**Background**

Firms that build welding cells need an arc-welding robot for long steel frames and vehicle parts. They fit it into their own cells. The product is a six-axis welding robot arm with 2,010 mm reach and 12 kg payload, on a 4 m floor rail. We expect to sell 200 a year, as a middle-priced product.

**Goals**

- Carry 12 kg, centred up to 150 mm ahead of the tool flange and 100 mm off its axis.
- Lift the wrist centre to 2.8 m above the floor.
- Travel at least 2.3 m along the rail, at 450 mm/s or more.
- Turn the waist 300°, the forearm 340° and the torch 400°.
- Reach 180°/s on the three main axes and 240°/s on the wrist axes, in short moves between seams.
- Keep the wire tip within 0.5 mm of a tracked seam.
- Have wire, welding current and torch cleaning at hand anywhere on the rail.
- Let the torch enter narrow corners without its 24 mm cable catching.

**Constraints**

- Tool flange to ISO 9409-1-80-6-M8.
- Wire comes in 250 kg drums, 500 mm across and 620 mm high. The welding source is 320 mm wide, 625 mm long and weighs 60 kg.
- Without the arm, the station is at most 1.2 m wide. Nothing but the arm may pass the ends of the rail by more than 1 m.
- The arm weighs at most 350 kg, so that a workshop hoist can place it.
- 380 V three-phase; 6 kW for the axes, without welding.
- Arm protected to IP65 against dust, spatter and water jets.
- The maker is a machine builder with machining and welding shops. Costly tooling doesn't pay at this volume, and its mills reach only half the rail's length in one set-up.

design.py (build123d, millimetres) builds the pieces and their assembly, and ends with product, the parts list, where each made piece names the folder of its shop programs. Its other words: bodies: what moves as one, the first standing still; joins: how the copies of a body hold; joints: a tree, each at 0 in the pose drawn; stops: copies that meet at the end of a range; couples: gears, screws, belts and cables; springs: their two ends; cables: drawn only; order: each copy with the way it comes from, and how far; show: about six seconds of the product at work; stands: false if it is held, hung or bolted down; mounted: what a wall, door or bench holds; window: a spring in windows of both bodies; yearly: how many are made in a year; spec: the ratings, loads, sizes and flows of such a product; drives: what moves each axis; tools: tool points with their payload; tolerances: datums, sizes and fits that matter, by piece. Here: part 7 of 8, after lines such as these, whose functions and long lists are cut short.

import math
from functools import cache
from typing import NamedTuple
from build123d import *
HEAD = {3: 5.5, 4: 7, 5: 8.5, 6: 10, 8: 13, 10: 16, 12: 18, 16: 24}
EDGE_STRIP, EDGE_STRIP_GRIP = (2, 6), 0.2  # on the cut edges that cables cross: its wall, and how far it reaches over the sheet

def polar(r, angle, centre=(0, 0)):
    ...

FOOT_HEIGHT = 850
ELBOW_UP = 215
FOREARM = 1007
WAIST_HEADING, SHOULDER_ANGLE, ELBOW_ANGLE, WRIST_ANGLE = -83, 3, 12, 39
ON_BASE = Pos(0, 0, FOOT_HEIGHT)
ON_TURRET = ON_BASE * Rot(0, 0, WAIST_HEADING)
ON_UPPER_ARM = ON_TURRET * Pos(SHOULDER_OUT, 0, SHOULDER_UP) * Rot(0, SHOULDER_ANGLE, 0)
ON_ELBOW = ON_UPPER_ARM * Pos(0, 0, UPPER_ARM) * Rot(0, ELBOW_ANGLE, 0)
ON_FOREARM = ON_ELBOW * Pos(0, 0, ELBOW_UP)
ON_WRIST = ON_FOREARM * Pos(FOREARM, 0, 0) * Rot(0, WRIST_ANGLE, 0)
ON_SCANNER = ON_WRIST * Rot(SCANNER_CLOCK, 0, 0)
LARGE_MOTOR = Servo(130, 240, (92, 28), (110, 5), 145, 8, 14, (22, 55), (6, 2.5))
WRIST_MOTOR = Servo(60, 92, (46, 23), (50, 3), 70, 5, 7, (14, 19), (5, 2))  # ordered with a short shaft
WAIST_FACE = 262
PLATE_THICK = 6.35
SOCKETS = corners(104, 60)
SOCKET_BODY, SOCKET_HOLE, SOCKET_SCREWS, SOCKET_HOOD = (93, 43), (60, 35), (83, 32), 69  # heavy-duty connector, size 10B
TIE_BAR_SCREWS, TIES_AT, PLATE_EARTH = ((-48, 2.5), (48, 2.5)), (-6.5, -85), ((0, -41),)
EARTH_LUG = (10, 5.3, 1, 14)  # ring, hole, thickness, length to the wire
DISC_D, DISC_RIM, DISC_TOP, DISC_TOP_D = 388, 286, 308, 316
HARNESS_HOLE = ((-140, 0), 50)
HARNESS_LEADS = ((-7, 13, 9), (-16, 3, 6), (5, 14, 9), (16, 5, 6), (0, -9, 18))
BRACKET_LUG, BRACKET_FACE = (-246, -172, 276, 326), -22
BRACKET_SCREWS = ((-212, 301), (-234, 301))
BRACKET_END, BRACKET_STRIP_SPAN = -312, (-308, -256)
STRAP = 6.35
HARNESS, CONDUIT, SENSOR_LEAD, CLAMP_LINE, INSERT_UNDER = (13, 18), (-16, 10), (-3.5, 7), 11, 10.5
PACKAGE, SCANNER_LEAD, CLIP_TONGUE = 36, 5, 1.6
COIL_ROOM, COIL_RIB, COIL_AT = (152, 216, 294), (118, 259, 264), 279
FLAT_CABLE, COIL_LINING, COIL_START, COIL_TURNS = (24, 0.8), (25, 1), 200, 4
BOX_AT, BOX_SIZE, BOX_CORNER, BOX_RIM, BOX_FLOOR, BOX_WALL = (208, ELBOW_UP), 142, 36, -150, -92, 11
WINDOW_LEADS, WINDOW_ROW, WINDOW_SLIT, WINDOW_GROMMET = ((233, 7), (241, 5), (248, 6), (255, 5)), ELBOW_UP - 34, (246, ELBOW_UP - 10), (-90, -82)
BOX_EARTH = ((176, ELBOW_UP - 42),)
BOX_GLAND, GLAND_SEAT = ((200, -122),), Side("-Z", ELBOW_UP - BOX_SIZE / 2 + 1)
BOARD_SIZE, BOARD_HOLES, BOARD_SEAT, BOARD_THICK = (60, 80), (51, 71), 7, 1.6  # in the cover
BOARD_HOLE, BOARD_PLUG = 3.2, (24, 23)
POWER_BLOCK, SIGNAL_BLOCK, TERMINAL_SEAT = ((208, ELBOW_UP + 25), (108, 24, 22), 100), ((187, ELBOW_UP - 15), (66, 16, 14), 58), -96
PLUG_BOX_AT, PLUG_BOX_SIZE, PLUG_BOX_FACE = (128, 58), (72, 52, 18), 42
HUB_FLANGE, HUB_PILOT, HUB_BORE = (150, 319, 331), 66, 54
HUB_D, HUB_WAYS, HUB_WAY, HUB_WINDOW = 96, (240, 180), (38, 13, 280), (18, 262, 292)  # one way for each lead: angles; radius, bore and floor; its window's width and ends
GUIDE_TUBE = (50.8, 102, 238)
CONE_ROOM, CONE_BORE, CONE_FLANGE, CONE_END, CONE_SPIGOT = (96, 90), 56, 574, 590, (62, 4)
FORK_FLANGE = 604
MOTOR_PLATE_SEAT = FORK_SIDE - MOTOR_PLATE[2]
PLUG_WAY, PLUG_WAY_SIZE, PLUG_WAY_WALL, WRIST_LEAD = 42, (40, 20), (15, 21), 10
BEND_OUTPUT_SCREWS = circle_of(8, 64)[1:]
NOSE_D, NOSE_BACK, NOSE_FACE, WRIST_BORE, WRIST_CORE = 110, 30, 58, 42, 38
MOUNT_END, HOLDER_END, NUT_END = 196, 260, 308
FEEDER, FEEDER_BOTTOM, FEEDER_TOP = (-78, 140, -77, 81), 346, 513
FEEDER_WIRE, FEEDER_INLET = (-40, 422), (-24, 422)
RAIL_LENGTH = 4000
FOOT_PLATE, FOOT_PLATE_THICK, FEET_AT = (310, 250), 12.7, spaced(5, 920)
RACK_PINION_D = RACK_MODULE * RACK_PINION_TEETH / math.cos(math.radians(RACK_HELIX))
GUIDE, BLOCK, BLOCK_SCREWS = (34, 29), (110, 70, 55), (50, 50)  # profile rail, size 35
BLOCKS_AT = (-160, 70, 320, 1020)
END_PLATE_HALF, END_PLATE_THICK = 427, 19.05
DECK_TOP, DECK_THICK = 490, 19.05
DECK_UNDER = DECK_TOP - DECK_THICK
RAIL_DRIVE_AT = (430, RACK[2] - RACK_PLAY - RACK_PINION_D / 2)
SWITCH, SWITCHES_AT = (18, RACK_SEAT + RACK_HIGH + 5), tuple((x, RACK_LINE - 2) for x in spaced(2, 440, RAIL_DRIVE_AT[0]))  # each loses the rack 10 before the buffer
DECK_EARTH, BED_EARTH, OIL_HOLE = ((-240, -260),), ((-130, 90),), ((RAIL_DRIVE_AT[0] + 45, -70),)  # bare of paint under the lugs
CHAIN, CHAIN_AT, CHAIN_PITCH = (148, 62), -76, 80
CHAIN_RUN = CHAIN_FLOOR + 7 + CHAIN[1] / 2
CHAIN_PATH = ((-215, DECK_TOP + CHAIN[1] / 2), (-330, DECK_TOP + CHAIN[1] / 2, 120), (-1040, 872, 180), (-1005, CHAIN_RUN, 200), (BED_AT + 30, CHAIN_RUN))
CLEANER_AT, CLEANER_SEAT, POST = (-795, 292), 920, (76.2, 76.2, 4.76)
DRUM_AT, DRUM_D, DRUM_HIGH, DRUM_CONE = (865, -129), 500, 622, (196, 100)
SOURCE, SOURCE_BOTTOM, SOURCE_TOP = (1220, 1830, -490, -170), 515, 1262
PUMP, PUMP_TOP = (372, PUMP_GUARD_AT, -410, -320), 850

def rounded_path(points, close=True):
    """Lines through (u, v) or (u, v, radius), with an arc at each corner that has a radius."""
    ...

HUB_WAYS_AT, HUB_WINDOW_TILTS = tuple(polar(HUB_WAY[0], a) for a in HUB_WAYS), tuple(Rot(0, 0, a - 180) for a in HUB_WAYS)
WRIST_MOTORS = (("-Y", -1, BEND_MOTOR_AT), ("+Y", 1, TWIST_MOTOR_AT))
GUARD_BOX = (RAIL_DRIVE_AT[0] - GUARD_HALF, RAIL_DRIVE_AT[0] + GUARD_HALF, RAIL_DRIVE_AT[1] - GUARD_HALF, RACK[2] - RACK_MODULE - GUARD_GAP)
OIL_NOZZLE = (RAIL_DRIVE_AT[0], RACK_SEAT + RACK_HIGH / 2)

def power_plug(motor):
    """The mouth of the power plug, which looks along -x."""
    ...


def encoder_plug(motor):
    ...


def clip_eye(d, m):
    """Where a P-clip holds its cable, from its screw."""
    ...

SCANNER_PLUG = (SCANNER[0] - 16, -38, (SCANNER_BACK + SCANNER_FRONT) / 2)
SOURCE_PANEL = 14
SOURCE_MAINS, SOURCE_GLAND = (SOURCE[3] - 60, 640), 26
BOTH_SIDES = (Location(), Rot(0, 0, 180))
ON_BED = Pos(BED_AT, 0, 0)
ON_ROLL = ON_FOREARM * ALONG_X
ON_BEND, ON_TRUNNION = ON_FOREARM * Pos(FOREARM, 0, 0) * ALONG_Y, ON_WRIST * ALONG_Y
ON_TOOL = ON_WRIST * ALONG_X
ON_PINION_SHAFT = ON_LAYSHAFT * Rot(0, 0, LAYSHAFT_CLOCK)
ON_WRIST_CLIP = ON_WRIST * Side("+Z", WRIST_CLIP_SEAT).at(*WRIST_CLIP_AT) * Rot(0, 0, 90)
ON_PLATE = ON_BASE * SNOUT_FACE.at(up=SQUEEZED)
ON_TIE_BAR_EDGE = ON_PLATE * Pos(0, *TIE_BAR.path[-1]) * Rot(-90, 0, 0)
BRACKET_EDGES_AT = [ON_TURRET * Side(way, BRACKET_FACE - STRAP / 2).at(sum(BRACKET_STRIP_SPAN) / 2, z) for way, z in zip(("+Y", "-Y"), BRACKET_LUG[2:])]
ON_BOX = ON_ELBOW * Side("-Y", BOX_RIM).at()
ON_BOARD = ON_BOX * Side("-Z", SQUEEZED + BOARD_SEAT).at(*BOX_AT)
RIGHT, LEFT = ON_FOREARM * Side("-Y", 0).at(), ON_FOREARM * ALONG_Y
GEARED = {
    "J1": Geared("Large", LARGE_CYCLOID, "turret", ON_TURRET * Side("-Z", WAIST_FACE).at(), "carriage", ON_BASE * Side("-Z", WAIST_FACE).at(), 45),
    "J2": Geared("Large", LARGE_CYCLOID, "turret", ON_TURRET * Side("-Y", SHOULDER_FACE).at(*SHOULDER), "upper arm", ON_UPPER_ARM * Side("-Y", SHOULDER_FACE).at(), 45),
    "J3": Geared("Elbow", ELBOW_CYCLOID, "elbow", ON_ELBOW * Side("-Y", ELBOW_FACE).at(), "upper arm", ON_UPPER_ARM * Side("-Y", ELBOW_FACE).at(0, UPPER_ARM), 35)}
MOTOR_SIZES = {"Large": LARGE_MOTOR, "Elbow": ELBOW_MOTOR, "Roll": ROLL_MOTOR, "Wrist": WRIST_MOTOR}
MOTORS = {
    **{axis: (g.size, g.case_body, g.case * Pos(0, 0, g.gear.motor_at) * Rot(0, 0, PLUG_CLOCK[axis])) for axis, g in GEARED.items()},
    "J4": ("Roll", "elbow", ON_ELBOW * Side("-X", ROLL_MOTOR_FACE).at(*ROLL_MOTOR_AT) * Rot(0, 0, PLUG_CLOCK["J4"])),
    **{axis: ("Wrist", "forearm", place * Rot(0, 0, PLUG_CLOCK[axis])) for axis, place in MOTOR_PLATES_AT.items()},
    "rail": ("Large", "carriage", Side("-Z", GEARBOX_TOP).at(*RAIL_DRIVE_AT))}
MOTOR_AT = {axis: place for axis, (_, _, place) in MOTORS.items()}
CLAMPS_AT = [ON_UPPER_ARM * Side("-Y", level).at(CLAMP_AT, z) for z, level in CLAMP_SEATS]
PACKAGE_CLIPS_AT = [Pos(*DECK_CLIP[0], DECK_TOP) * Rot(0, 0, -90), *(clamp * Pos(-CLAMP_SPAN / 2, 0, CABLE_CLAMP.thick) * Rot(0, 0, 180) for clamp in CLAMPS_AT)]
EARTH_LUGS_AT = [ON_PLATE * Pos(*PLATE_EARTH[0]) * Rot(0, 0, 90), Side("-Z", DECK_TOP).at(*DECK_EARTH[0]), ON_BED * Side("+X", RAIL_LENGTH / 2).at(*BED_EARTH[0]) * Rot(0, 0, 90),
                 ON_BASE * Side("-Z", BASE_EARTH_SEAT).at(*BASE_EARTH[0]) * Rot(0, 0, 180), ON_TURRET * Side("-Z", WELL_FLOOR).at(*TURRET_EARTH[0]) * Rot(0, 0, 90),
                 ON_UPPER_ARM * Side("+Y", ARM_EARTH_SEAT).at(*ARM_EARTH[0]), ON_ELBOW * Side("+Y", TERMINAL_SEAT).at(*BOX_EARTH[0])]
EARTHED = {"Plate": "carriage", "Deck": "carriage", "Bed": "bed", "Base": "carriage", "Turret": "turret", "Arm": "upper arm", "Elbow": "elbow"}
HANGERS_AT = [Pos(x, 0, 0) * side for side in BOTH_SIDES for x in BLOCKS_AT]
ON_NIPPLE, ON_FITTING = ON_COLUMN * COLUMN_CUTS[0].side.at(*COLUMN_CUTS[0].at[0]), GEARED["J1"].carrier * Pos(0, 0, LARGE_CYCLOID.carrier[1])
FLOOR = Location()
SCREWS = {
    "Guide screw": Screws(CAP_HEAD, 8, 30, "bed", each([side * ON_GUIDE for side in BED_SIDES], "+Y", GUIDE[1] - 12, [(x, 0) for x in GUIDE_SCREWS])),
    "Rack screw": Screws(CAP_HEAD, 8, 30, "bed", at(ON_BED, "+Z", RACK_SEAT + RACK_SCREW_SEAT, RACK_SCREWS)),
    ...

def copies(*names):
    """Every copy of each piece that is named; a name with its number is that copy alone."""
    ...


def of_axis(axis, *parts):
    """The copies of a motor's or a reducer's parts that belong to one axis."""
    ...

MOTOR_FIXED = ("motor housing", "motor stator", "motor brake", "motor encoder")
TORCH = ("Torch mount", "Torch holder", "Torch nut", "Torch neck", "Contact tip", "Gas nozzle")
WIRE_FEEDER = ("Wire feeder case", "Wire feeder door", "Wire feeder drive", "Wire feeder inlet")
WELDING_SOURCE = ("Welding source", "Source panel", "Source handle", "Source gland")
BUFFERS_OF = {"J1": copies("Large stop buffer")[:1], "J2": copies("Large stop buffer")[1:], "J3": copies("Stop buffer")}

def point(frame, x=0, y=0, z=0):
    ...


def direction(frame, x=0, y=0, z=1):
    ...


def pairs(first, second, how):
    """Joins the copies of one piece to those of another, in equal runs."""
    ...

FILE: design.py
JOINS = [
    *pairs("Bed foot", "Bed beam", "weld"), *pairs("Bed gusset", "Bed beam", "weld"), *pairs("Bed gusset", "Bed foot", "weld"), *pairs("Guide strip", "Bed beam", "weld"),
    *(join for beam in copies("Bed beam") for name in ("Bed tie", "End plate") for join in pairs(name, beam, "weld")), *pairs("Bed tie", "Rack beam", "weld"), *pairs("Beam cap", "Rack beam", "weld"),
    *pairs("Rack strip", "Rack beam", "weld"), *pairs("Rack dowel", "Rack strip", "press"),
    *pairs("Pinion guard", "Deck", "weld"), *pairs("Guard floor", "Pinion guard", "weld"), *pairs("Oil grommet", "Pinion guard", "press"),
    *pairs("Deck skirt", "Deck", "weld"), *pairs("Hoop tab", "Drum hoop-1", "weld"), *(join for hoop in copies("Drum hoop") for join in pairs("Hoop leg", hoop, "weld")),
    ["Wire drum-1", "Deck-1", "rests"], ["Drum cone-1", "Wire drum-1", "rests"],
    *pairs("Cleaner post", "Cleaner arm", "weld"), *pairs("Cleaner shelf", "Cleaner post", "weld"), *pairs("Post brace", "Cleaner post", "weld"), *pairs("Post brace", "Cleaner arm", "weld"),
    *pairs("Pedestal foot", "Pedestal column", "weld"), *pairs("Pedestal top", "Pedestal column", "weld"), *pairs("Pedestal gusset", "Pedestal column", "weld"),
    *([gusset, "Pedestal foot-1" if k < 4 else "Pedestal top-1", "weld"] for k, gusset in enumerate(copies("Pedestal gusset"))),
    *pairs("Narrow edge strip", "Tie bar", "clamp"), *pairs("Wide edge strip", "Cable bracket", "clamp"),
    *pairs("Foot dowel", "Pedestal top", "press"), *pairs("Pedestal dowel", "Deck", "press"), *pairs("Tool dowel", "Tool flange", "press"), *pairs("Nose dowel", "Wrist body", "press"),
    *pairs("Wrist liner", "Tool flange", "press"), *pairs("Liner bush", "Wrist liner", "press"), *pairs("Bevel seal", "Trunnion", "press"),
    *pairs("Lead boot", "Roll hub", "press"), *pairs("Window grommet", "Elbow housing", "press"), *pairs("Coil lining", "Elbow housing", "glue"),
    *pairs("Waist seal", "Base", "press"), *pairs("V-ring", "Guide tube", "press"), *pairs("Hub grommet", "Roll hub", "press"), *pairs("Motor grommet", "Wrist fork", "press"), *pairs("Liner seal", "Wrist body", "press"),
    *pairs("Guide tube", "Roll hub", "press"), ["Wrist cap-1", "Right cover-1", "press"], ["Wrist cap-2", "Left cover-1", "press"],
    *pairs("J4 bearing inner ring", "Roll hub", "press"), *pairs("J4 bearing outer ring", "Elbow housing", "press"),
    *pairs("J5 bearing inner ring", "Trunnion", "press"), *pairs("J5 bearing outer ring", "Wrist fork", "press"),
    *pairs("Bevel bearing inner ring", "Bevel pinion", "press"), *pairs("Bevel bearing outer ring", "Trunnion", "press"),
    *pairs("Nose bearing outer ring", "Wrist body", "press"),
    *pairs("Needle bearing", "Nose plate", "press"),
    *pairs("Layshaft bearing inner ring", "Pinion shaft", "press"), *pairs("Layshaft bearing outer ring", "Wrist body", "press")]


# ---------------------------------------------------------------- order of assembly

def put(names, frame=None, travel=0, way=(0, 0, 1)):
    """One step: the pieces come from a way, given in a frame."""
    names = [names] if isinstance(names, str) else names
    step = {"put": names if names[0][0] == "@" else copies(*names)}
    return [step if frame is None else {**step, "from": direction(frame, *way), "travel": travel}]


def drive(*names, reach=0, singly=False):
    """The steps that drive screws home: one for each way that they point, or one for each screw."""
    steps = {}
    for name in names:
        for copy, place in zip(copies(name), SCREWS[name].places):
            step = {"put": [], "from": direction(place), "travel": reach or SCREWS[name].length + 2}
            steps.setdefault((copy if singly else name, *step["from"]), step)["put"].append(copy)
    return list(steps.values())


def group(name, *steps):
    return [{"group": name, "steps": sum(steps, [])}]


def wound(name):
    return [{"put": copies(name), "in_place": "wound"}]


def motor_group(axis, *steps):
    return group(f"{axis} motor", put(of_axis(axis, *MOTOR_FIXED, "motor rotor")), *steps)


def reducer_steps(axis):
    case = GEARED[axis].case
    return (group(f"{axis} reducer", put(of_axis(axis, "reducer case", "reducer carrier")), put(of_axis(axis, "case seal"), case, 16, BACK))
            + put(f"@{axis} reducer", case, 60) + drive(f"{axis} case screw", f"{axis} grease plug, thread lock") + put(BUFFERS_OF[axis], case, 30) + drive(f"{axis} buffer screw, thread lock"))


def motor_steps(axis):
    place = MOTOR_AT[axis]
    return (motor_group(axis, put(of_axis(axis, "motor seal"), place, 70), put(of_axis(axis, "input gear"), place, 60), drive(f"{axis} input gear screw, thread lock"))
            + put(f"@{axis} motor", place, 320, BACK) + drive(f"{axis} motor screw, thread lock", reach=MOTOR_SIZES[MOTORS[axis][0]].length - 50, singly=True))


def wrist_motor_steps(axis, k):
    place = MOTOR_AT[axis]
    return (motor_group(axis, put(f"Motor plate-{k}", place, 30), drive(f"{axis} motor screw, thread lock"), put(f"Wrist motor pulley-{k}", place, 20), drive(f"{axis} set screw, thread lock", reach=30))
            + put(f"@{axis} motor", place, 130))


def output_screw_steps():
    """The screws between the wrist's cheeks come in from above or below, and are driven through the bearing seat."""
    return [{"put": [copy], "path": [[v * 20 for v in direction(ON_BEND)], [v * 150 for v in direction(ON_WRIST, -0.3, 0, math.copysign(1, z))]]}
            for copy, (_, z) in zip(copies("J5 output screw"), BEND_OUTPUT_SCREWS)]


def guide_screw_steps():
    """The screws that lie under a block go in while the blocks are pushed along the guide."""
    under = [copy for copy, place in zip(copies("Guide screw"), SCREWS["Guide screw"].places) if any(2 * abs(place.position.X - x) < BLOCK[0] + HEAD[8] for x in BLOCKS_AT)]
    pushed = {"aside": dict.fromkeys(copies("Guide block"), [BLOCK[0] + 15, 0, 0])}
    return [{**step, "put": [copy for copy in step["put"] if (copy in under) == bool(words)], **words} for step in drive("Guide screw") for words in ({}, pushed)]


def bolt_steps(name):
    """Through bolts, with a washer under each head and each nut."""
    washers = copies(f"{name} washer")
    return ([step for copy in washers[:len(washers) // 2] for step in put(copy, FLOOR, 70)] + drive(f"{name} bolt", singly=True)
            + [step for copy in washers[len(washers) // 2:] + copies(f"{name} nut") for step in put(copy, FLOOR, 25, BACK)])


def round_corner(name, *moves):
    """A piece that comes in by several straight moves, each a frame, a length and a way, from its place outward."""
    return [{"put": copies(name), "path": [[v * length for v in direction(frame, *way)] for frame, length, way in moves]}]


def bearing(name, k=1):
    return [f"{name} outer ring-{k}", f"{name} inner ring-{k}"]


AHEAD, BACK = (0, 0, 1), (0, 0, -1)
HALF = len(HANGERS_AT) // 2
SIDE_COVERS = ((RIGHT, "Right cover"), (LEFT, "Left cover"))
ORDER = sum([
    # bed
    put("Bed foot"), put("Bed beam", FLOOR, 50), put("Bed gusset", FLOOR, 450), put("Bed tie", FLOOR, 400), put("Rack beam", FLOOR, 300), put("Beam cap", FLOOR, 220), put("Rack strip", FLOOR, 100),
    *(put(copies("Guide strip")[2 * k:2 * k + 2], side, 30, (0, 1, 0)) + put(f"End plate-{k + 1}", side, 30, (1, 0, 0)) for k, side in enumerate(BOTH_SIDES)),
    put("Levelling nut", FLOOR, 20), drive("Levelling screw"), put("Chain trough", FLOOR, 300), drive("Trough screw, thread lock"), put("Chain anchor", FLOOR, 300), drive("Chain anchor screw, thread lock"),
    put("Rack", FLOOR, 100), drive("Rack screw"), put("Rack dowel", FLOOR, 40),
    *(put([f"Guide rail-{k + 1}", *copies("Guide block")[k * HALF:(k + 1) * HALF]], side, 120, (0, 1, 0)) for k, side in enumerate(BOTH_SIDES)), guide_screw_steps(),
    *(put(copies("End buffer")[2 * k:2 * k + 2], side, 15, (-1, 0, 0)) for k, side in enumerate(BOTH_SIDES)),
    put("Guide cover", FLOOR, 40), drive("Guide cover screw, thread lock"), put("Earth lug-3", FLOOR, 10, (-1, 0, 0)), drive("Bed earth screw, thread lock"),
    # carriage
    *(put(copies("Block hanger")[k * HALF:(k + 1) * HALF], side, 80, (0, 1, 0)) for k, side in enumerate(BOTH_SIDES)), drive("Block screw"),
    group("pedestal", put("Pedestal foot"), put("Pedestal column", FLOOR, 20), put(copies("Pedestal gusset"), FLOOR, 340), put("Pedestal top", FLOOR, 20), put("Foot dowel", FLOOR, 20),
          put("Grease nipple", ON_NIPPLE, 25)),
    group("hoop", put("Drum hoop-1"), put(["Hoop tab", "Hoop leg"], FLOOR, 40), put("Drum hoop-2", FLOOR, 20)),
    group("deck", put("Deck"), put(["Deck skirt", "Pinion guard"], FLOOR, 20, BACK), put("Guard floor", FLOOR, 20, BACK), put("Travel switch", FLOOR, 110),
          put("@pedestal", FLOOR, 50), bolt_steps("Pedestal"), put("Pedestal dowel", FLOOR, 40),
          put("@hoop", FLOOR, 20), put("Jack block", FLOOR, 20), drive("Hoop screw, thread lock", "Jack block screw"), put(WELDING_SOURCE, FLOOR, 260), drive("Source screw"), put("Oil grommet", FLOOR, 10, (0, -1, 0))),
    put("@deck", FLOOR, 150), drive("Deck screw"), put(["Earth lug-2", "Package clip-1"], FLOOR, 10), drive("Deck earth screw, thread lock", "Deck clip screw, thread lock"),
    group("rail gearbox", put(["Rail gearbox case", "Rail gearbox carrier", "Rail gearbox sun"]), put("Rack pinion", FLOOR, 30, BACK), put("Pinion plate", FLOOR, 10, BACK), drive("Pinion plate screw, thread lock")),
    put("@rail gearbox", FLOOR, 160),
    put("Gearbox washer", FLOOR, 10), drive("Jack screw, thread lock", "Gearbox screw"),
    motor_group("rail", put("Large motor seal-3", MOTOR_AT["rail"], 70)), put("@rail motor", FLOOR, 70), drive("Rail motor screw"),
    group("pump", put("Pump bracket"), put("Oil pump", FLOOR, 20, (-1, 0, 0)), drive("Pump screw, thread lock")), put("@pump", FLOOR, 50), drive("Pump bracket screw, thread lock"),
    group("cleaner stand", put("Cleaner arm"), put("Cleaner post", FLOOR, 20), put("Post brace", FLOOR, 20, (1, 0, 1)), put("Cleaner shelf", FLOOR, 20)), put("@cleaner stand", FLOOR, 50), drive("Cleaner arm screw"),
    put("Torch cleaner", FLOOR, 130), drive("Cleaner screw"),
    [{"put": ["Drag chain-1"], "in_place": "threaded"}], drive("Chain tow screw, thread lock", reach=80, singly=True),
    # base and turret
    group("connector plate", put("Connector plate"), put("Socket", ON_PLATE, 20), put(["Earth lug-1", "Tie bar"], ON_PLATE, 20, BACK),
          drive("Socket screw, thread lock", "Plate earth screw, thread lock", "Tie bar screw, thread lock"), put("Narrow edge strip", ON_TIE_BAR_EDGE, 10, (0, 1, 0))),
    group("base", put("Base"), put("Waist seal", FLOOR, 10), put("Earth lug-4", FLOOR, 10), drive("Base earth screw, thread lock")),
    group("turret", put("Turret"), put(["Harness grommet", "Earth lug-5"], FLOOR, 30), drive("Grommet screw, thread lock", "Turret earth screw, thread lock"),
          reducer_steps("J1"), reducer_steps("J2"), put("@base", FLOOR, 100, BACK), drive("J1 carrier screw"),
          put("Hose fitting", ON_FITTING, 45), motor_steps("J1"), motor_steps("J2"),
          put("Cable ring", GEARED["J2"].case, 20), put("Cable bracket", GEARED["J2"].case, 20), drive("Cable guide screw"),
          *(put(copy, place, 10, (0, 1, 0)) for copy, place in zip(copies("Wide edge strip"), BRACKET_EDGES_AT)),
          put("Connector gasket", ON_PLATE, 20), put("@connector plate", ON_PLATE, 110), drive("Connector plate screw, thread lock")),
    put("@turret", FLOOR, 50), bolt_steps("Foot"),
    # upper arm and elbow
    group("upper arm", put("Upper arm"), put("Clamp insert", GEARED["J2"].case, 20), put("Cable clamp", GEARED["J2"].case, 40), put(copies("Package clip")[1:], GEARED["J2"].case, 20),
          put("Earth lug-6", GEARED["J2"].case, 10), drive("Cable clamp screw, thread lock", "Arm clip screw, thread lock", "Arm earth screw, thread lock")),
    put("@upper arm", GEARED["J2"].case, 50), drive("J2 carrier screw"), drive("J2 drain plug, thread lock", reach=40),
    group("J4 hub", put("Roll hub"), put(bearing("J4 bearing"), ON_ROLL, 110, BACK), put("Guide tube", ON_ROLL, 30, BACK),
          *(put(f"Lead boot-{k + 1}", ON_ROLL * tilt, 20, (-1, 0, 0)) for k, tilt in enumerate(HUB_WINDOW_TILTS))),
    group("junction cover", put("Junction cover"), put("Encoder board", ON_BOARD, 20), drive("Board screw")),
    # the hub goes in with its flat cables wound tight, and centres the J4 gear in the play of its seat before that is screwed down
    group("elbow", put("Elbow housing"), wound("Coil lining"), reducer_steps("J3"), motor_steps("J3"),
          put(["J4 gear case", "J4 flexspline", "J4 wave generator"], ON_ROLL, 110, BACK), put("@J4 hub", ON_ROLL, 230), drive("Hub screw", "J4 gear screw"),
          put("Roll pulley", ON_ROLL, 45, BACK), drive("J4 pulley screw, thread lock"),
          put("Nut plate", ON_ROLL, 40, BACK), put(of_axis("J4", *MOTOR_FIXED, "motor rotor"), ON_ROLL, 50), drive("J4 motor screw, thread lock", reach=60, singly=True),
          put("Roll motor pulley", ON_ROLL, 45, BACK), put("Roll pulley washer", ON_ROLL, 15, BACK), drive("J4 end screw, thread lock"), wound("J4 belt"),
          put("Hub grommet", ON_ROLL, 15), put("V-ring", ON_ROLL, 20, BACK), put("Belt gasket", ON_ROLL, 20, BACK), put("Belt cover", ON_ROLL, 20, BACK), drive("Belt cover screw"),
          put(["Window grommet", "Earth lug-7"], ON_BOX, 70), put(["Terminal block", "Signal block"], ON_BOX, 60), drive("Terminal screw", "Elbow earth screw, thread lock"), put("Harness gland", ON_ELBOW, 15, BACK),
          put("Junction gasket", ON_BOX, 20), put("@junction cover", ON_BOX, 30), drive("Junction cover screw"), put("Plug box", ON_BOX, 20, BACK), drive("Plug box screw")),
    put("@elbow", ON_BOX, 160, BACK), drive("J3 carrier screw"), drive("J3 drain plug, thread lock", reach=40),
    # wrist and forearm
    group("layshaft", put("Pinion shaft"), put(["Inner spacer", "Outer spacer"], ON_TOOL, 35, BACK), put(bearing("Layshaft bearing", 2), ON_TOOL, 26, BACK),
          put(bearing("Layshaft bearing"), ON_TOOL, 20, BACK), put("Wheel shim", ON_TOOL, 15, BACK), put("Layshaft key", ON_PINION_SHAFT, 10, (1, 0, 0))),
    group("nose plate", put("Nose plate"), put("Needle bearing", ON_TOOL, 12, BACK)),
    group("J6 bearing", put("Ring gear"), put(["Scissor spring", "Gear sleeve"], ON_TOOL, 20), put("Scissor gear", ON_TOOL, 20), put("Gear spacer", ON_TOOL, 15), put("@nose plate", ON_TOOL, 15),
          put(bearing("J6 bearing"), ON_TOOL, 10), drive("Ring gear screw, thread lock")),
    group("tool flange", put("Tool flange"), put("Tool dowel", ON_TOOL, 15), put("Wrist liner", ON_TOOL, 15, BACK), put("Collar seal", ON_TOOL, 50, BACK), put("Liner bush", ON_TOOL, 20, BACK)),
    # the bevel wheel slides on, so that it comes off again by hand when its shim is changed
    group("wrist", put("Wrist body"), put(bearing("Nose bearing"), ON_TRUNNION, 45), put(["Liner seal", "Nose dowel"], ON_TOOL, 30), put("@layshaft", ON_TOOL, 60), drive("Spacer set screw, thread lock"),
          *(round_corner(name, (ON_TOOL, back, BACK), (ON_TRUNNION, 45, AHEAD)) for name, back in (("Bevel wheel", 10.5), ("Bevel wheel washer", 5), ("Bevel wheel screw, thread lock", 14))),
          put("@J6 bearing", ON_TOOL, 30), drive("Roller bearing screw"), put("@tool flange", ON_TOOL, 60), drive("Flange screw"), drive("J6 grease plug, thread lock")),
    group("bevel pinion", put("Bevel pinion"), put("Pinion shim", ON_BEND, 25)),
    group("trunnion", put("Trunnion"), put(bearing("J5 bearing"), ON_BEND, 20, BACK), put("Trunnion seal", ON_BEND, 6, BACK), put(bearing("Bevel bearing"), ON_BEND, 20, BACK), put("Bevel seal", ON_BEND, 12, BACK),
          put("@bevel pinion", ON_BEND, 32, BACK), round_corner("Twist key", (ON_TRUNNION, 3, (1, 0, 0)), (ON_TRUNNION, 15, AHEAD))),
    # each cap is pressed in while its cover lies on the anvil
    *(group(cover.lower(), put(cover), put(f"Wrist cap-{k + 1}", side, 10)) for k, (side, cover) in enumerate(SIDE_COVERS)),
    group("forearm", put("Wrist fork"), put("Motor grommet", ON_FOREARM, 60, BACK), put("Forearm cone", ON_ROLL, 10, BACK), drive("Fork screw"), put("@wrist", ON_ROLL, 140),
          put(["J5 gear case", "J5 flexspline", "J5 wave generator"], ON_BEND, 40, BACK), drive("J5 gear screw"), output_screw_steps(), put("@trunnion", ON_BEND, 60), drive("Trunnion screw"),
          put("Bend pulley", ON_BEND, 15, BACK), put("Twist pulley", ON_BEND, 15), put("Twist pulley washer", ON_BEND, 10), drive("Twist pulley screw, thread lock"), drive("Bend pulley set screw, thread lock", reach=40),
          put("Wrist clip", ON_WRIST, 15), drive("Wrist clip screw, thread lock"),
          wrist_motor_steps("J5", 1), wrist_motor_steps("J6", 2), wound("J5 belt"), wound("J6 belt"), drive("Motor plate screw"),
          *(put(f"Side gasket-{k + 1}", side, 20) + put(f"@{cover.lower()}", side, 20) for k, (side, cover) in enumerate(SIDE_COVERS)), drive("Side cover screw")),
    put("@forearm", ON_ROLL, 20), drive("Cone screw", reach=100, singly=True),
    # welding equipment
    group("feeder", put("Feeder plate"), put("Feeder tray", ON_ELBOW, 30), drive("Tray screw, thread lock"), put("Feeder foot", ON_ELBOW, 20), put(WIRE_FEEDER, ON_ELBOW, 20),
          put("Feeder bush", ON_ELBOW, 10, BACK), drive("Feeder screw, thread lock")),
    put("@feeder", ON_ELBOW, 50), drive("Feeder plate screw"),
    put("Torch adapter", ON_TOOL, 20), drive("Adapter screw"), put(TORCH, ON_TOOL, 20), drive("Torch screw", reach=40, singly=True),
    group("scanner", put("Scanner bracket"), put("Scanner insulator", ON_SCANNER, 10), put("Seam scanner", ON_SCANNER, 10), put("Scanner bush", ON_SCANNER, 10, BACK), drive("Scanner screw, thread lock")),
    put("@scanner", ON_SCANNER, 30), drive("Scanner bracket screw"),
    put(["Wire drum", "Drum cone"], FLOOR, 260)], [])


# ---------------------------------------------------------------- cables

EARTH = "green and yellow plastic"
TIE_LINE = EDGE_STRIP[0] + 1  # from the middle of the tie bar's sheet to the cables that lie on its edge strip
FRAMES = {"bed": ON_BED, "carriage": FLOOR, "turret": ON_TURRET, "upper arm": ON_UPPER_ARM, "elbow": ON_ELBOW, "forearm": ON_FOREARM, "wrist": ON_WRIST, "flange": ON_SCANNER}


def run(body, *rows, frame=None):
    """Points of a cable on one body: x, y, z, and the cable's direction where that is set."""
    frame = frame or FRAMES[body]
    return [[body, point(frame, *row[:3]), direction(frame, *row[3:]) if row[3:] else None] for row in rows]


def cable(d, *runs, finish="black rubber"):
    through = [list(stop) for stop in sum(runs, [])]
    for before, stop, after in zip(through, through[1:], through[2:]):
        ways = [(Vector(b[1]) - Vector(a[1])).normalized() for a, b in ((before, stop), (stop, after))]
        stop[2] = stop[2] or [round(v, 4) for v in (ways[0] + ways[1]).normalized()]
    return {"d": d, "finish": finish, "through": through}


def backward(stops):
    return [[body, place, way and [0 - v for v in way]] for body, place, way in stops[::-1]]


def earthed(lead):
    """A power lead, and the earth core within it."""
    return lead, {**lead, "d": min(2, lead["d"]), "finish": EARTH}


def plug(axis, kind):
    size, body, place = MOTORS[axis]
    return run(body, (*kind(MOTOR_SIZES[size]), 1, 0, 0), frame=place)


def waist_loop(k, shift, r, lead):
    """From a socket over the tie bar, round the base's post, back in a loop that rolls as J1 turns, and up through the turret's grommet."""
    (u, v), (dx, y, d) = SOCKETS[k], HARNESS_LEADS[lead]
    x, low, bend, turn = HARNESS_HOLE[0][0] + dx, 45, 57, WAIST_HEADING + 180 + 47

    def round_post(angle, z, way):
        return *polar(r, angle), z, *polar(way, angle + 90), 1 - abs(way)

    return (run("carriage", (u + shift, v, PLATE_THICK - 14, *BACK), (u + shift, TIES_AT[0] + math.copysign(d / 2 + TIE_LINE, v), TIES_AT[1], *BACK), frame=ON_PLATE)
            + run("carriage", (188, 0.6 * (u + shift) + 20, low + 14 + v / 2), *(round_post(a, low, 1) for a in (45, 80, 115, turn)), round_post(turn + math.degrees(bend / r), low + bend, 0), frame=ON_BASE)
            + run("turret", round_post(180 + 47, low + 2 * bend, -1), round_post(180 + 25, low + 2 * bend + 4, -1), (x, y, WAIST_FACE - 25, 0, 0, 1), (x, y, DISC_TOP + 10, 0, 0, 1)))


def up_the_arm(x):
    """Up the upper arm, through both clamps."""
    return sum((run("upper arm", (x, 0, CLAMP_LINE, 0, 1, -0.05), frame=clamp) for clamp in CLAMPS_AT), [])


def in_clip(body, frame, d, m, way):
    reach, high = clip_eye(d, m)
    return run(body, (reach, 0, high, 0, way, 0), frame=frame)


def bight(out):
    """From the deck to the turret's bracket: 1650 of free length, where the way round the base to J1's far end takes 1400."""
    return (run("carriage", (330, 402 - out, DECK_TOP + 22 + out / 2, -1, 0, 0), (0, 445 - out, 540 + out), (-270 + out, 480 - out, 610 + out), (-375 + out, 445 - out, 780), (-280 + out, 365 - out, 925 - out))
            + run("turret", (BRACKET_END + 14 + out, BRACKET_FACE - STRAP - EDGE_STRIP[0] - PACKAGE / 2, BRACKET_SCREWS[0][1], 0, 0, 1)))


def shoulder_loop(out):
    """From the turret's bracket in a loop that hangs past the J2 axis: 1100 of free length to the lower clamp, where the way round the shoulder takes 855 with J2 at 90."""
    return (run("turret", (-280 + out, -140, 470 - out / 2), (-180 + out, -300 + out / 2, 485 - out / 2), (20, -360 + out, 365), (125 + out / 2, -350 + out, 400))
            + run("upper arm", (-62 + out, -300 + out / 2, 50)))


def to_feeder(out, end):
    """From the upper clamp in a loop behind the elbow, and into the feeder's back: 900 of free length, where J3 takes 700 at most."""
    return run("elbow", (-320 + out, -275 + out / 2, 120 + out / 2), (-315 + out, -175 + out, 270), (*end, 1, 0, 0))


def through_chain(y, up=0, end=None):
    """Through the drag chain in a lane of its own, and along the trough to the end of the bed."""
    path = rounded_path(CHAIN_PATH, close=False)
    stations = [(path @ t + (path % t).cross(Vector(0, 0, 1)) * up, path % t) for t in (k / 24 for k in range(25))]
    lane, lying = CHAIN_AT + y, CHAIN_RUN - up
    return (run("carriage", *((p.X, lane, p.Y, way.X, 0, way.Y) for p, way in stations))
            + run("bed", (FEET_AT[3], lane, lying - 12, 1, 0, 0), (FEET_AT[4], lane, lying - 12, 1, 0, 0)) + (end or run("bed", (RAIL_LENGTH / 2 + END_PLATE_THICK, lane, lying - 12, 1, 0, 0))))


def to_chain(y, out):
    """Along the deck in front of the pedestal, and into the drag chain's lower layer."""
    return run("carriage", (190, -245 - out, 560, -1, -0.1, -0.2), (-20, -245 - out, 530, -1, 0, 0), (-160 - out / 2, -200, 522, -0.2, 1, 0)) + through_chain(y, -6)


def behind_pedestal(track, y, up=0):
    """Along the deck behind the pedestal, over its gussets, and down into the drag chain."""
    along, low, over, lane = 252 + 17 * track, DECK_TOP + 10 + up, 640 + 15 * track + up, CHAIN_AT + y
    return run("carriage", (430, along, low, -1, 0, 0), (190, along, low, -1, 0, 0), (-20, along, over - 50), (-115, 165, over, 0, -1, 0), (-115, lane + 62, over, 0, -1, 0),
               (-130, lane, 595, -0.3, 0, -1)) + through_chain(y, 10)


def from_hood(k, track, y):
    """A lead of the controller, from a socket's hood down to the deck."""
    (u, v), x = SOCKETS[k], 525 + 20 * track
    return (run("carriage", (u, v, PLATE_THICK + SOCKET_HOOD, 0, 0, 1), frame=ON_PLATE)
            + run("carriage", (x - 10, 0.5 * u + 70, 930 + v), (x, 165, 720, 0, 0.2, -1), (x - 10, 215 + 12 * track, 560)) + behind_pedestal(track, y))


def from_source(start, track, y, up=0):
    """A lead of the welding source, round the back of the drum."""
    return run("carriage", *start, (900, 252 + 17 * track, DECK_TOP + 10 + up, -1, 0, 0)) + behind_pedestal(track, y, up)


def lug(k, way=-1):
    return run([*EARTHED.values()][k], (EARTH_LUG[3] + 2, 0, -2.5, way, 0, 0), frame=EARTH_LUGS_AT[k])


def on_block(block, dx, way=(0.6, -0.6, -0.6)):
    """The lower edge of a terminal block's top, as a cable leaves it."""
    (x, z), (_, wide, high), _ = block
    return run("elbow", (x + dx, TERMINAL_SEAT - high, z - wide / 2, *way))


def round_hub(x, r, angle, way=1):
    return x, *polar(r, angle), 0, *polar(way, angle + 90)


def wrist_coil(k):
    """A flat cable: from the junction box through the grommet's slit, folded twice to step past the rib, and inward round the J4 hub to its boot."""
    (x, z), apart, step = WINDOW_SLIT, 1.5 * FLAT_CABLE[1], 45
    outer, inner, z = COIL_ROOM[0] / 2 - 4, HUB_D / 2 + 2, z - (k - 0.5) * FLAT_CABLE[1]
    spiral = [round_hub(COIL_AT, outer - (outer - inner) * (a - COIL_START) / (360 * COIL_TURNS) - k * apart, a) for a in range(COIL_START, HUB_WAYS[k] + 360 * COIL_TURNS - 20, step)]
    half = len(spiral) // 2
    return cable(FLAT_CABLE[1], on_block(POWER_BLOCK, 27 + 12 * k, BACK), run("elbow", (x, BOX_FLOOR - 14, z + 4), *((x, y, z, 0, 1, 0) for y in (WINDOW_GROMMET[0] - 3, WINDOW_GROMMET[1] + 2))),
                 run("elbow", (sum(COIL_RIB[1:]) / 2, *polar(outer - k * apart, COIL_START - 11)), *spiral[:half], frame=ON_FOREARM),
                 run("forearm", *spiral[half:], round_hub(COIL_AT, HUB_D / 2 - 0.5, HUB_WAYS[k])))

def wrist_lead(axis, k):
    """A hybrid lead: from its boot through the hub's cable way, and along the forearm."""
    (motor_x, _), side = WRIST_MOTORS[k][2], -WRIST_MOTORS[k][1]
    plug_y = side * (-MOTOR_PLATE_SEAT - encoder_plug(WRIST_MOTOR)[2])
    return cable(WRIST_LEAD, run("forearm", *((x, *HUB_WAYS_AT[k], 1, 0, 0) for x in (HUB_WINDOW[2], HUB_FLANGE[2] + 4)), *((x, *polar(21, HUB_WAYS[k]), 1, 0, 0) for x in (CONE_FLANGE - 14, FORK_FLANGE + 6)),
                                 (665, 12 if side > 0 else -30, -28 if side > 0 else -8), (motor_x - 32, plug_y, -20, 1, 0, 0), (motor_x, plug_y, 12, 0, 0, 1)),
                 run("forearm", (*encoder_plug(WRIST_MOTOR), 1, 0, 0), frame=MOTOR_AT[axis]))


def to_plug_box(block, dx, k, x, z):
    """Through the window's grommet, down along the wall of the barrel and through the neck, to a socket of the plug box."""
    lane, d = WINDOW_LEADS[k]
    return cable(d, on_block(block, dx), run("elbow", (lane - 8, BOX_FLOOR - 28, WINDOW_ROW + 12), *((lane, y, WINDOW_ROW, 0, 1, 0) for y in (WINDOW_GROMMET[0] - 4, WINDOW_GROMMET[1]))),
                 run("elbow", round_hub(lane, 70, 222), round_hub(lane, 70, 250), frame=ON_FOREARM),
                 run("elbow", (lane - 12, 6, 112), (lane - 56, 0, 74 + z / 2), (PLUG_BOX_AT[0] + x + 8, 15, PLUG_BOX_AT[1] + z),
                     (PLUG_BOX_AT[0] + x, PLUG_BOX_FACE + PLUG_BOX_SIZE[2] - 3, PLUG_BOX_AT[1] + z, 0, 1, 0)))


def from_plug_box(x, z):
    return run("elbow", (PLUG_BOX_AT[0] + x, PLUG_BOX_FACE + PLUG_BOX_SIZE[2], PLUG_BOX_AT[1] + z, 0, 1, 0))


# The harness hangs past the J2 axis inside the package's loop: 930 of free length to the lower clamp, where J2 takes 720 at most; and 560 from the upper one, where J3 takes 420
WAIST_WAY = waist_loop(1, 0, 146, 4)
SHOULDER_WAY = run("turret", (-125, -55, 410), (-55, -185, 425), (50, -285, 345), (190, -292, 365)) + run("upper arm", (-8, -280, 30, -0.1, 0.1, 1))
ARM_WAY = up_the_arm(HARNESS[0]) + run("elbow", (20, -300, -35), (125, -315, 10), (215, -185, 15), (*BOX_GLAND[0], GLAND_SEAT.level - 30, 0, 0, 1), (*BOX_GLAND[0], GLAND_SEAT.level + 12, 0, 0, 1))
HARNESS_WAY = WAIST_WAY + SHOULDER_WAY + ARM_WAY

# Supply: 380 V three-phase through the controller's isolator and 16 A breaker; its two-channel stop opens the contactor of all seven drivers and the arc, and the brakes then close.
#   Motor rail, 540 V DC link, 6 kW: drivers of 20 A peak for rail, J1 and J2, 10 A for J3, and 5 A for J4 to J6. Leads of 1.5 mm2 (rail, J1, J2) and 0.75 mm2, each with its earth core.
#   Brake rail, 24 V 5 A, fused: one output for each brake (0.9 A at most), in that motor's power lead.
#   Encoder rail, 5 V 2 A: each absolute encoder has a shielded pair to its driver's RS-485 input. J5 and J6 have theirs in hybrid leads of 10 and, across J4, in the flat cables (4 power, 2 brake
#   and 6 shielded signal strips each), whose signal cores branch off to the signal block. The encoder board's cells keep the turn counts of J3 to J6 while the power is off, and the controller's cells those of the rest.
#   Sockets: 1 power of J1 and J2 (9 of 18 ways), 2 power of J3 to J6 (12 phases, 4 brakes, their return), 3 spare for the user, 4 the six encoders (34 of 42 ways).
#   Junction box: the power block has 3 phases, earth and 2 brake cores of each of four motors (24 ways); the signal block has data pair, 5 V pair, battery and shield of each,
#   the loop of the thermal protectors, and the board's two poles (28 ways).
#   24 V 5 A, fused: scanner and the torch's collision switch (by the sensor lead, with Ethernet, joined in the feeder), two travel switches in the stop circuit, the cleaner
#   (its air in the same sleeve) and the oil pump.
#   Welding source, 380 V by its own lead and 50 A breaker; its control lead starts the arc and carries the stop. The package of 36 takes 350 A in 70 mm2, the gas hose, two water hoses
#   and the feeder's 24 V lead to the feeder, and the torch cable takes them on.
#   The current comes back from the work by the return lead; feeder and torch are insulated from the arm, so that none of it passes a bearing.
#   Earth: the connector plate, the base, the deck, the bed, the turret, the upper arm and the elbow's junction box each have a screw of their own. A core of 4 mm2 in the
#   harness's sleeve runs from screw to screw up the arm, and on to the power block.
CABLES = [
    cable(3, run("carriage", (*SOCKETS[0], PLATE_THICK - 14, *BACK), (86, 14, -34), (92, -10, -40), (50, -14, -30), (6, -14, -14), frame=ON_PLATE), lug(0), finish=EARTH),
    cable(5, lug(3, 1), run("carriage", (-250, -135, 850), (-250, -200, 680), (-205, -255, 530)), lug(1), finish=EARTH),
    cable(5, lug(1, 1), run("carriage", (-196, -235, 505), (-188, -170, 512, 0, 1, 0)),
          through_chain(-58, -14, run("bed", (1965, BED_EARTH[0][0], 160)) + lug(2)), finish=EARTH),
    cable(3, lug(0, 1), run("carriage", (-6, -14, -14), (-50, -14, -30), (-92, -10, -40), (-86, 12, -50), frame=ON_PLATE), WAIST_WAY[1:], run("turret", (-140, -9, 345), (-120, 15, 330)), lug(4), finish=EARTH),
    cable(3, lug(4, 1), run("turret", (-112, 5, 345)), SHOULDER_WAY, run("upper arm", (6, -245, 70), (10, -185, 78)), lug(5), finish=EARTH),
    cable(3, lug(5, 1), run("upper arm", (9, -188, 80), (-4, -256, 110)), ARM_WAY, run("elbow", (BOX_GLAND[0][0] + 6, -110, BOX_EARTH[0][1] + 2)), lug(6), finish=EARTH),
    cable(3, lug(6, 1), run("elbow", (BOX_GLAND[0][0] + 12, -116, ELBOW_UP - 28), (BOX_GLAND[0][0] + 20, -124, ELBOW_UP)), backward(on_block(POWER_BLOCK, 8, (0, -0.6, -0.6))), finish=EARTH),
    *earthed(cable(14, from_hood(0, 0, 54))),
    *earthed(cable(18, from_hood(1, 1, 36))),
    cable(10, from_hood(3, 2, 20)),
    *earthed(cable(9, waist_loop(0, -12, 128, 0), run("turret", (-175, 8, 430)), plug("J1", power_plug))),
    cable(6, waist_loop(3, -12, 162, 1), run("turret", (-195, -4, 440), (-150, 0, 545)), plug("J1", encoder_plug)),
    *earthed(cable(9, waist_loop(0, 12, 118, 2), run("turret", (-120, 70, 375), (-30, 150, 345), (150, 160, 322), (215, 158, 335)), plug("J2", power_plug))),
    cable(6, waist_loop(3, 12, 170, 3), run("turret", (-115, 60, 385), (-30, 160, 355), (150, 210, 345), (218, 222, 370)), plug("J2", encoder_plug)),
    *earthed(cable(HARNESS[1], HARNESS_WAY, run("elbow", (BOX_GLAND[0][0], TERMINAL_SEAT - 29, ELBOW_UP - 5), (BOX_GLAND[0][0], TERMINAL_SEAT - POWER_BLOCK[1][2], POWER_BLOCK[0][1], 0, 0.5, 1)))),
    # the signal cores lie in the harness's sleeve, and branch off at its two ends
    cable(9, run("carriage", (*SOCKETS[3], PLATE_THICK - 14, *BACK), (24, TIES_AT[0] - 4.5 - TIE_LINE, TIES_AT[1], -0.3, 0, -1), frame=ON_PLATE), HARNESS_WAY[2:],
          run("elbow", (SIGNAL_BLOCK[0][0] - 6, TERMINAL_SEAT - SIGNAL_BLOCK[1][2], SIGNAL_BLOCK[0][1], -0.3, 0.6, 1))),
    cable(3, on_block(SIGNAL_BLOCK, -20, (-0.2, -1, -0.3)), run("elbow", (162, -132, 180), (200, -140, 163), (238, -130, 176)), run("elbow", (*BOARD_PLUG, BOARD_THICK + 5, *BACK), frame=ON_BOARD)),
    *earthed(to_plug_box(POWER_BLOCK, 2, 0, -14, -8)),
    to_plug_box(SIGNAL_BLOCK, 12, 1, -4, -8),
    *earthed(to_plug_box(POWER_BLOCK, 14, 2, 4, 8)),
    to_plug_box(SIGNAL_BLOCK, 20, 3, 14, 8),
    *earthed(cable(7, from_plug_box(-14, -8), run("elbow", (98, 94, 22)), plug("J3", power_plug))),
    cable(5, from_plug_box(-4, -8), run("elbow", (104, 118, 20)), plug("J3", encoder_plug)),
    *earthed(cable(6, from_plug_box(4, 8), run("elbow", (160, 105, 88), (236, 132, 130)), plug("J4", power_plug))),
    cable(5, from_plug_box(14, 8), run("elbow", (170, 100, 80), (260, 132, 128)), plug("J4", encoder_plug)),
    *(lead for k, axis in enumerate(("J5", "J6")) for part in (wrist_coil(k), wrist_lead(axis, k)) for lead in earthed(part)),
    # the torch cable leaves the feeder straight ahead, and goes in one wide arc (radius about 150) under the forearm's arch and into the wrist's liner, where it lies loose;
    # its 1030 to the fork are enough for the 990 round the forearm with J4 at its end
    cable(24, run("elbow", (FEEDER[1] + 18, *FEEDER_WIRE, 1, 0, 0), (320, -80, 440), (505, -240, 380)),
          run("forearm", (620, -240, 80), (755, -85, -30), (FOREARM - 52, 0, 0, 1, 0.05, 0)), run("wrist", (NOSE_FACE, 0, 0, 1, 0, 0)), run("flange", (MOUNT_END + 20, 0, 0, 1, 0, 0))),
    # the scanner's lead stands in a loop of 600 from its plug to the wrist's clip; the way round the nose to either end of J6 takes 430
    cable(SCANNER_LEAD, run("flange", (*SCANNER_PLUG, -1, 0, 0)), run("wrist", (105, 72, 205), (105, 45, 295), (130, -30, 305), (135, -65, 215), (95, -45, 105)), in_clip("wrist", ON_WRIST_CLIP, SCANNER_LEAD, 4, 1),
          run("forearm", (965, -14, 62), (905, 8, 26), (840, 19, 0, -1, 0, 0), (CONE_END, 19, 0, -1, 0, 0)),
          run("elbow", (GUIDE_TUBE[1], 19, ELBOW_UP, -1, 0, 0), (-60, 40, 240), (-150, 50, 320), (FEEDER[0], 50, 390, 1, 0, 0))),
    cable(PACKAGE, run("carriage", (SOURCE[0] - SOURCE_PANEL - 42, SOURCE[3] - 70, 600, 0, 1, 0), (1166, -60, 585), (1135, 190, 560), (930, 392, 535)), in_clip("carriage", PACKAGE_CLIPS_AT[0], PACKAGE, 6, -1), bight(0),
          shoulder_loop(0), *(in_clip("upper arm", clip, PACKAGE, 6, -1) for clip in PACKAGE_CLIPS_AT[1:]), to_feeder(0, (FEEDER[0], -52, 388))),
    cable(CONDUIT[1], run("carriage", (*DRUM_AT, DECK_TOP + DRUM_HIGH + DRUM_CONE[0], 0, 0, 1), (835, -60, 1385), (770, 70, 1300), (740, 230, 900), (660, 365, 575)), bight(24),
          shoulder_loop(24), up_the_arm(CONDUIT[0]), to_feeder(24, (FEEDER[0] - 24, *FEEDER_INLET))),
    cable(SENSOR_LEAD[1], backward(run("carriage", (560, 338, 520, 0, 1, 0)) + bight(34) + shoulder_loop(34) + up_the_arm(SENSOR_LEAD[0]) + to_feeder(36, (FEEDER[0], 20, 390))), behind_pedestal(2.5, -6, 16)),
    cable(8, from_source(((SOURCE[1], SOURCE[3] - 180, 640, 1, 0, 0), (1925, -250, 560, 0, 1, -0.3), (1870, 260, DECK_TOP + 26, -1, 0.9, 0)), 4.5, 6, 16)),
    *earthed(cable(16, from_source(((SOURCE[1], *SOURCE_MAINS, 1, 0, 0), (SOURCE[1] + SOURCE_GLAND, *SOURCE_MAINS, 1, 0, 0), (1915, -130, 580, 0, 1, -0.4), (1800, 250, DECK_TOP + 10, -1, 0.6, 0)), 3, -26))),
    cable(16, from_source(((SOURCE[0] - SOURCE_PANEL - 24, SOURCE[2] + 70, 600, -1, 0, 0), (1125, -350, 560, 0, 1, -0.3), (1160, -130, 508, 0, 1, 0), (1130, 180, DECK_TOP + 10)), 4, -43)),
    cable(8, from_source(((SOURCE[1], SOURCE[3] - 120, 640, 1, 0, 0), (1920, -170, 540, 0, 1, -0.3), (1850, 280, DECK_TOP + 10, -1, 0.7, 0)), 5, -57), finish="blue plastic"),
    *earthed(cable(9, run("carriage", (*power_plug(LARGE_MOTOR), -1, 0, 0), frame=MOTOR_AT["rail"]), run("carriage", (265, -20, 700), (250, -170, 610)), to_chain(-28, 0))),
    cable(6, run("carriage", (*encoder_plug(LARGE_MOTOR), -1, 0, 0), frame=MOTOR_AT["rail"]), run("carriage", (280, -25, 750), (265, -180, 620)), to_chain(-40, 14)),
    cable(5, run("carriage", (PUMP[0], -365, PUMP_TOP - 70, -1, 0, 0), (295, -340, 700)), to_chain(-50, 28)),
    cable(5, run("carriage", (*SWITCHES_AT[0], DECK_TOP + 20, 0, 0, 1), (215, 30, 540), (225, -150, 570)), to_chain(-18, 42)),
    cable(5, run("carriage", (*SWITCHES_AT[1], DECK_TOP + 20, 0, 0, 1), (590, 20, 530), (545, -120, 520), (330, -200, 560)), to_chain(-11, 52)),
    # grease for J1
    cable(6, run("carriage", (0, 0, -20, *BACK), frame=ON_NIPPLE), run("carriage", (0, 0, FOOT_HEIGHT - 20, 0, 0, 1)), run("carriage", (0, 0, 30, *BACK), frame=ON_FITTING), finish="white plastic"),
    # oil for the pinion and the rack; the guide blocks are greased at their nipples
    cable(4, run("carriage", (OIL_NOZZLE[0], PUMP[3], PUMP_TOP - 110, 0, 1, 0), (OIL_NOZZLE[0], -190, 640), (*OIL_HOLE[0], DECK_TOP + 20, *BACK), (*OIL_HOLE[0], DECK_UNDER - 10, *BACK),
                 (OIL_NOZZLE[0], GUARD_BOX[2] - 8, OIL_NOZZLE[1], 0, 1, 0), (OIL_NOZZLE[0], RAIL_DRIVE_AT[1] - RACK_PINION_D / 2 - 3, OIL_NOZZLE[1], 0, 1, 0)), finish="white plastic"),
    cable(6, run("carriage", (CLEANER_AT[0] + 36, CLEANER_AT[1] - 30, CLEANER_SEAT + 40, 1, 0, 0), (-700, 255, 860), (-600, 250, 560), (-330, 200, 515), (-185, 30, 515)), through_chain(50, -14))]


def gauged(at, d, size, position=None):
    return {"at": list(at), "d": round(d, 3), "size": size, **({"position": position} if position else {})}


def seats(cuts, *names, size="H7", position=None):
    return [gauged(point(cut.side.at(*cut.at[0], -2)), cut.size, size, position) for cut in cuts if cut.name.endswith(names)]


def held_close(*features, datums=()):
    return {"general": "ISO 2768-mK", **({"datums": [list(p) for p in datums]} if datums else {}), "features": list(features)}
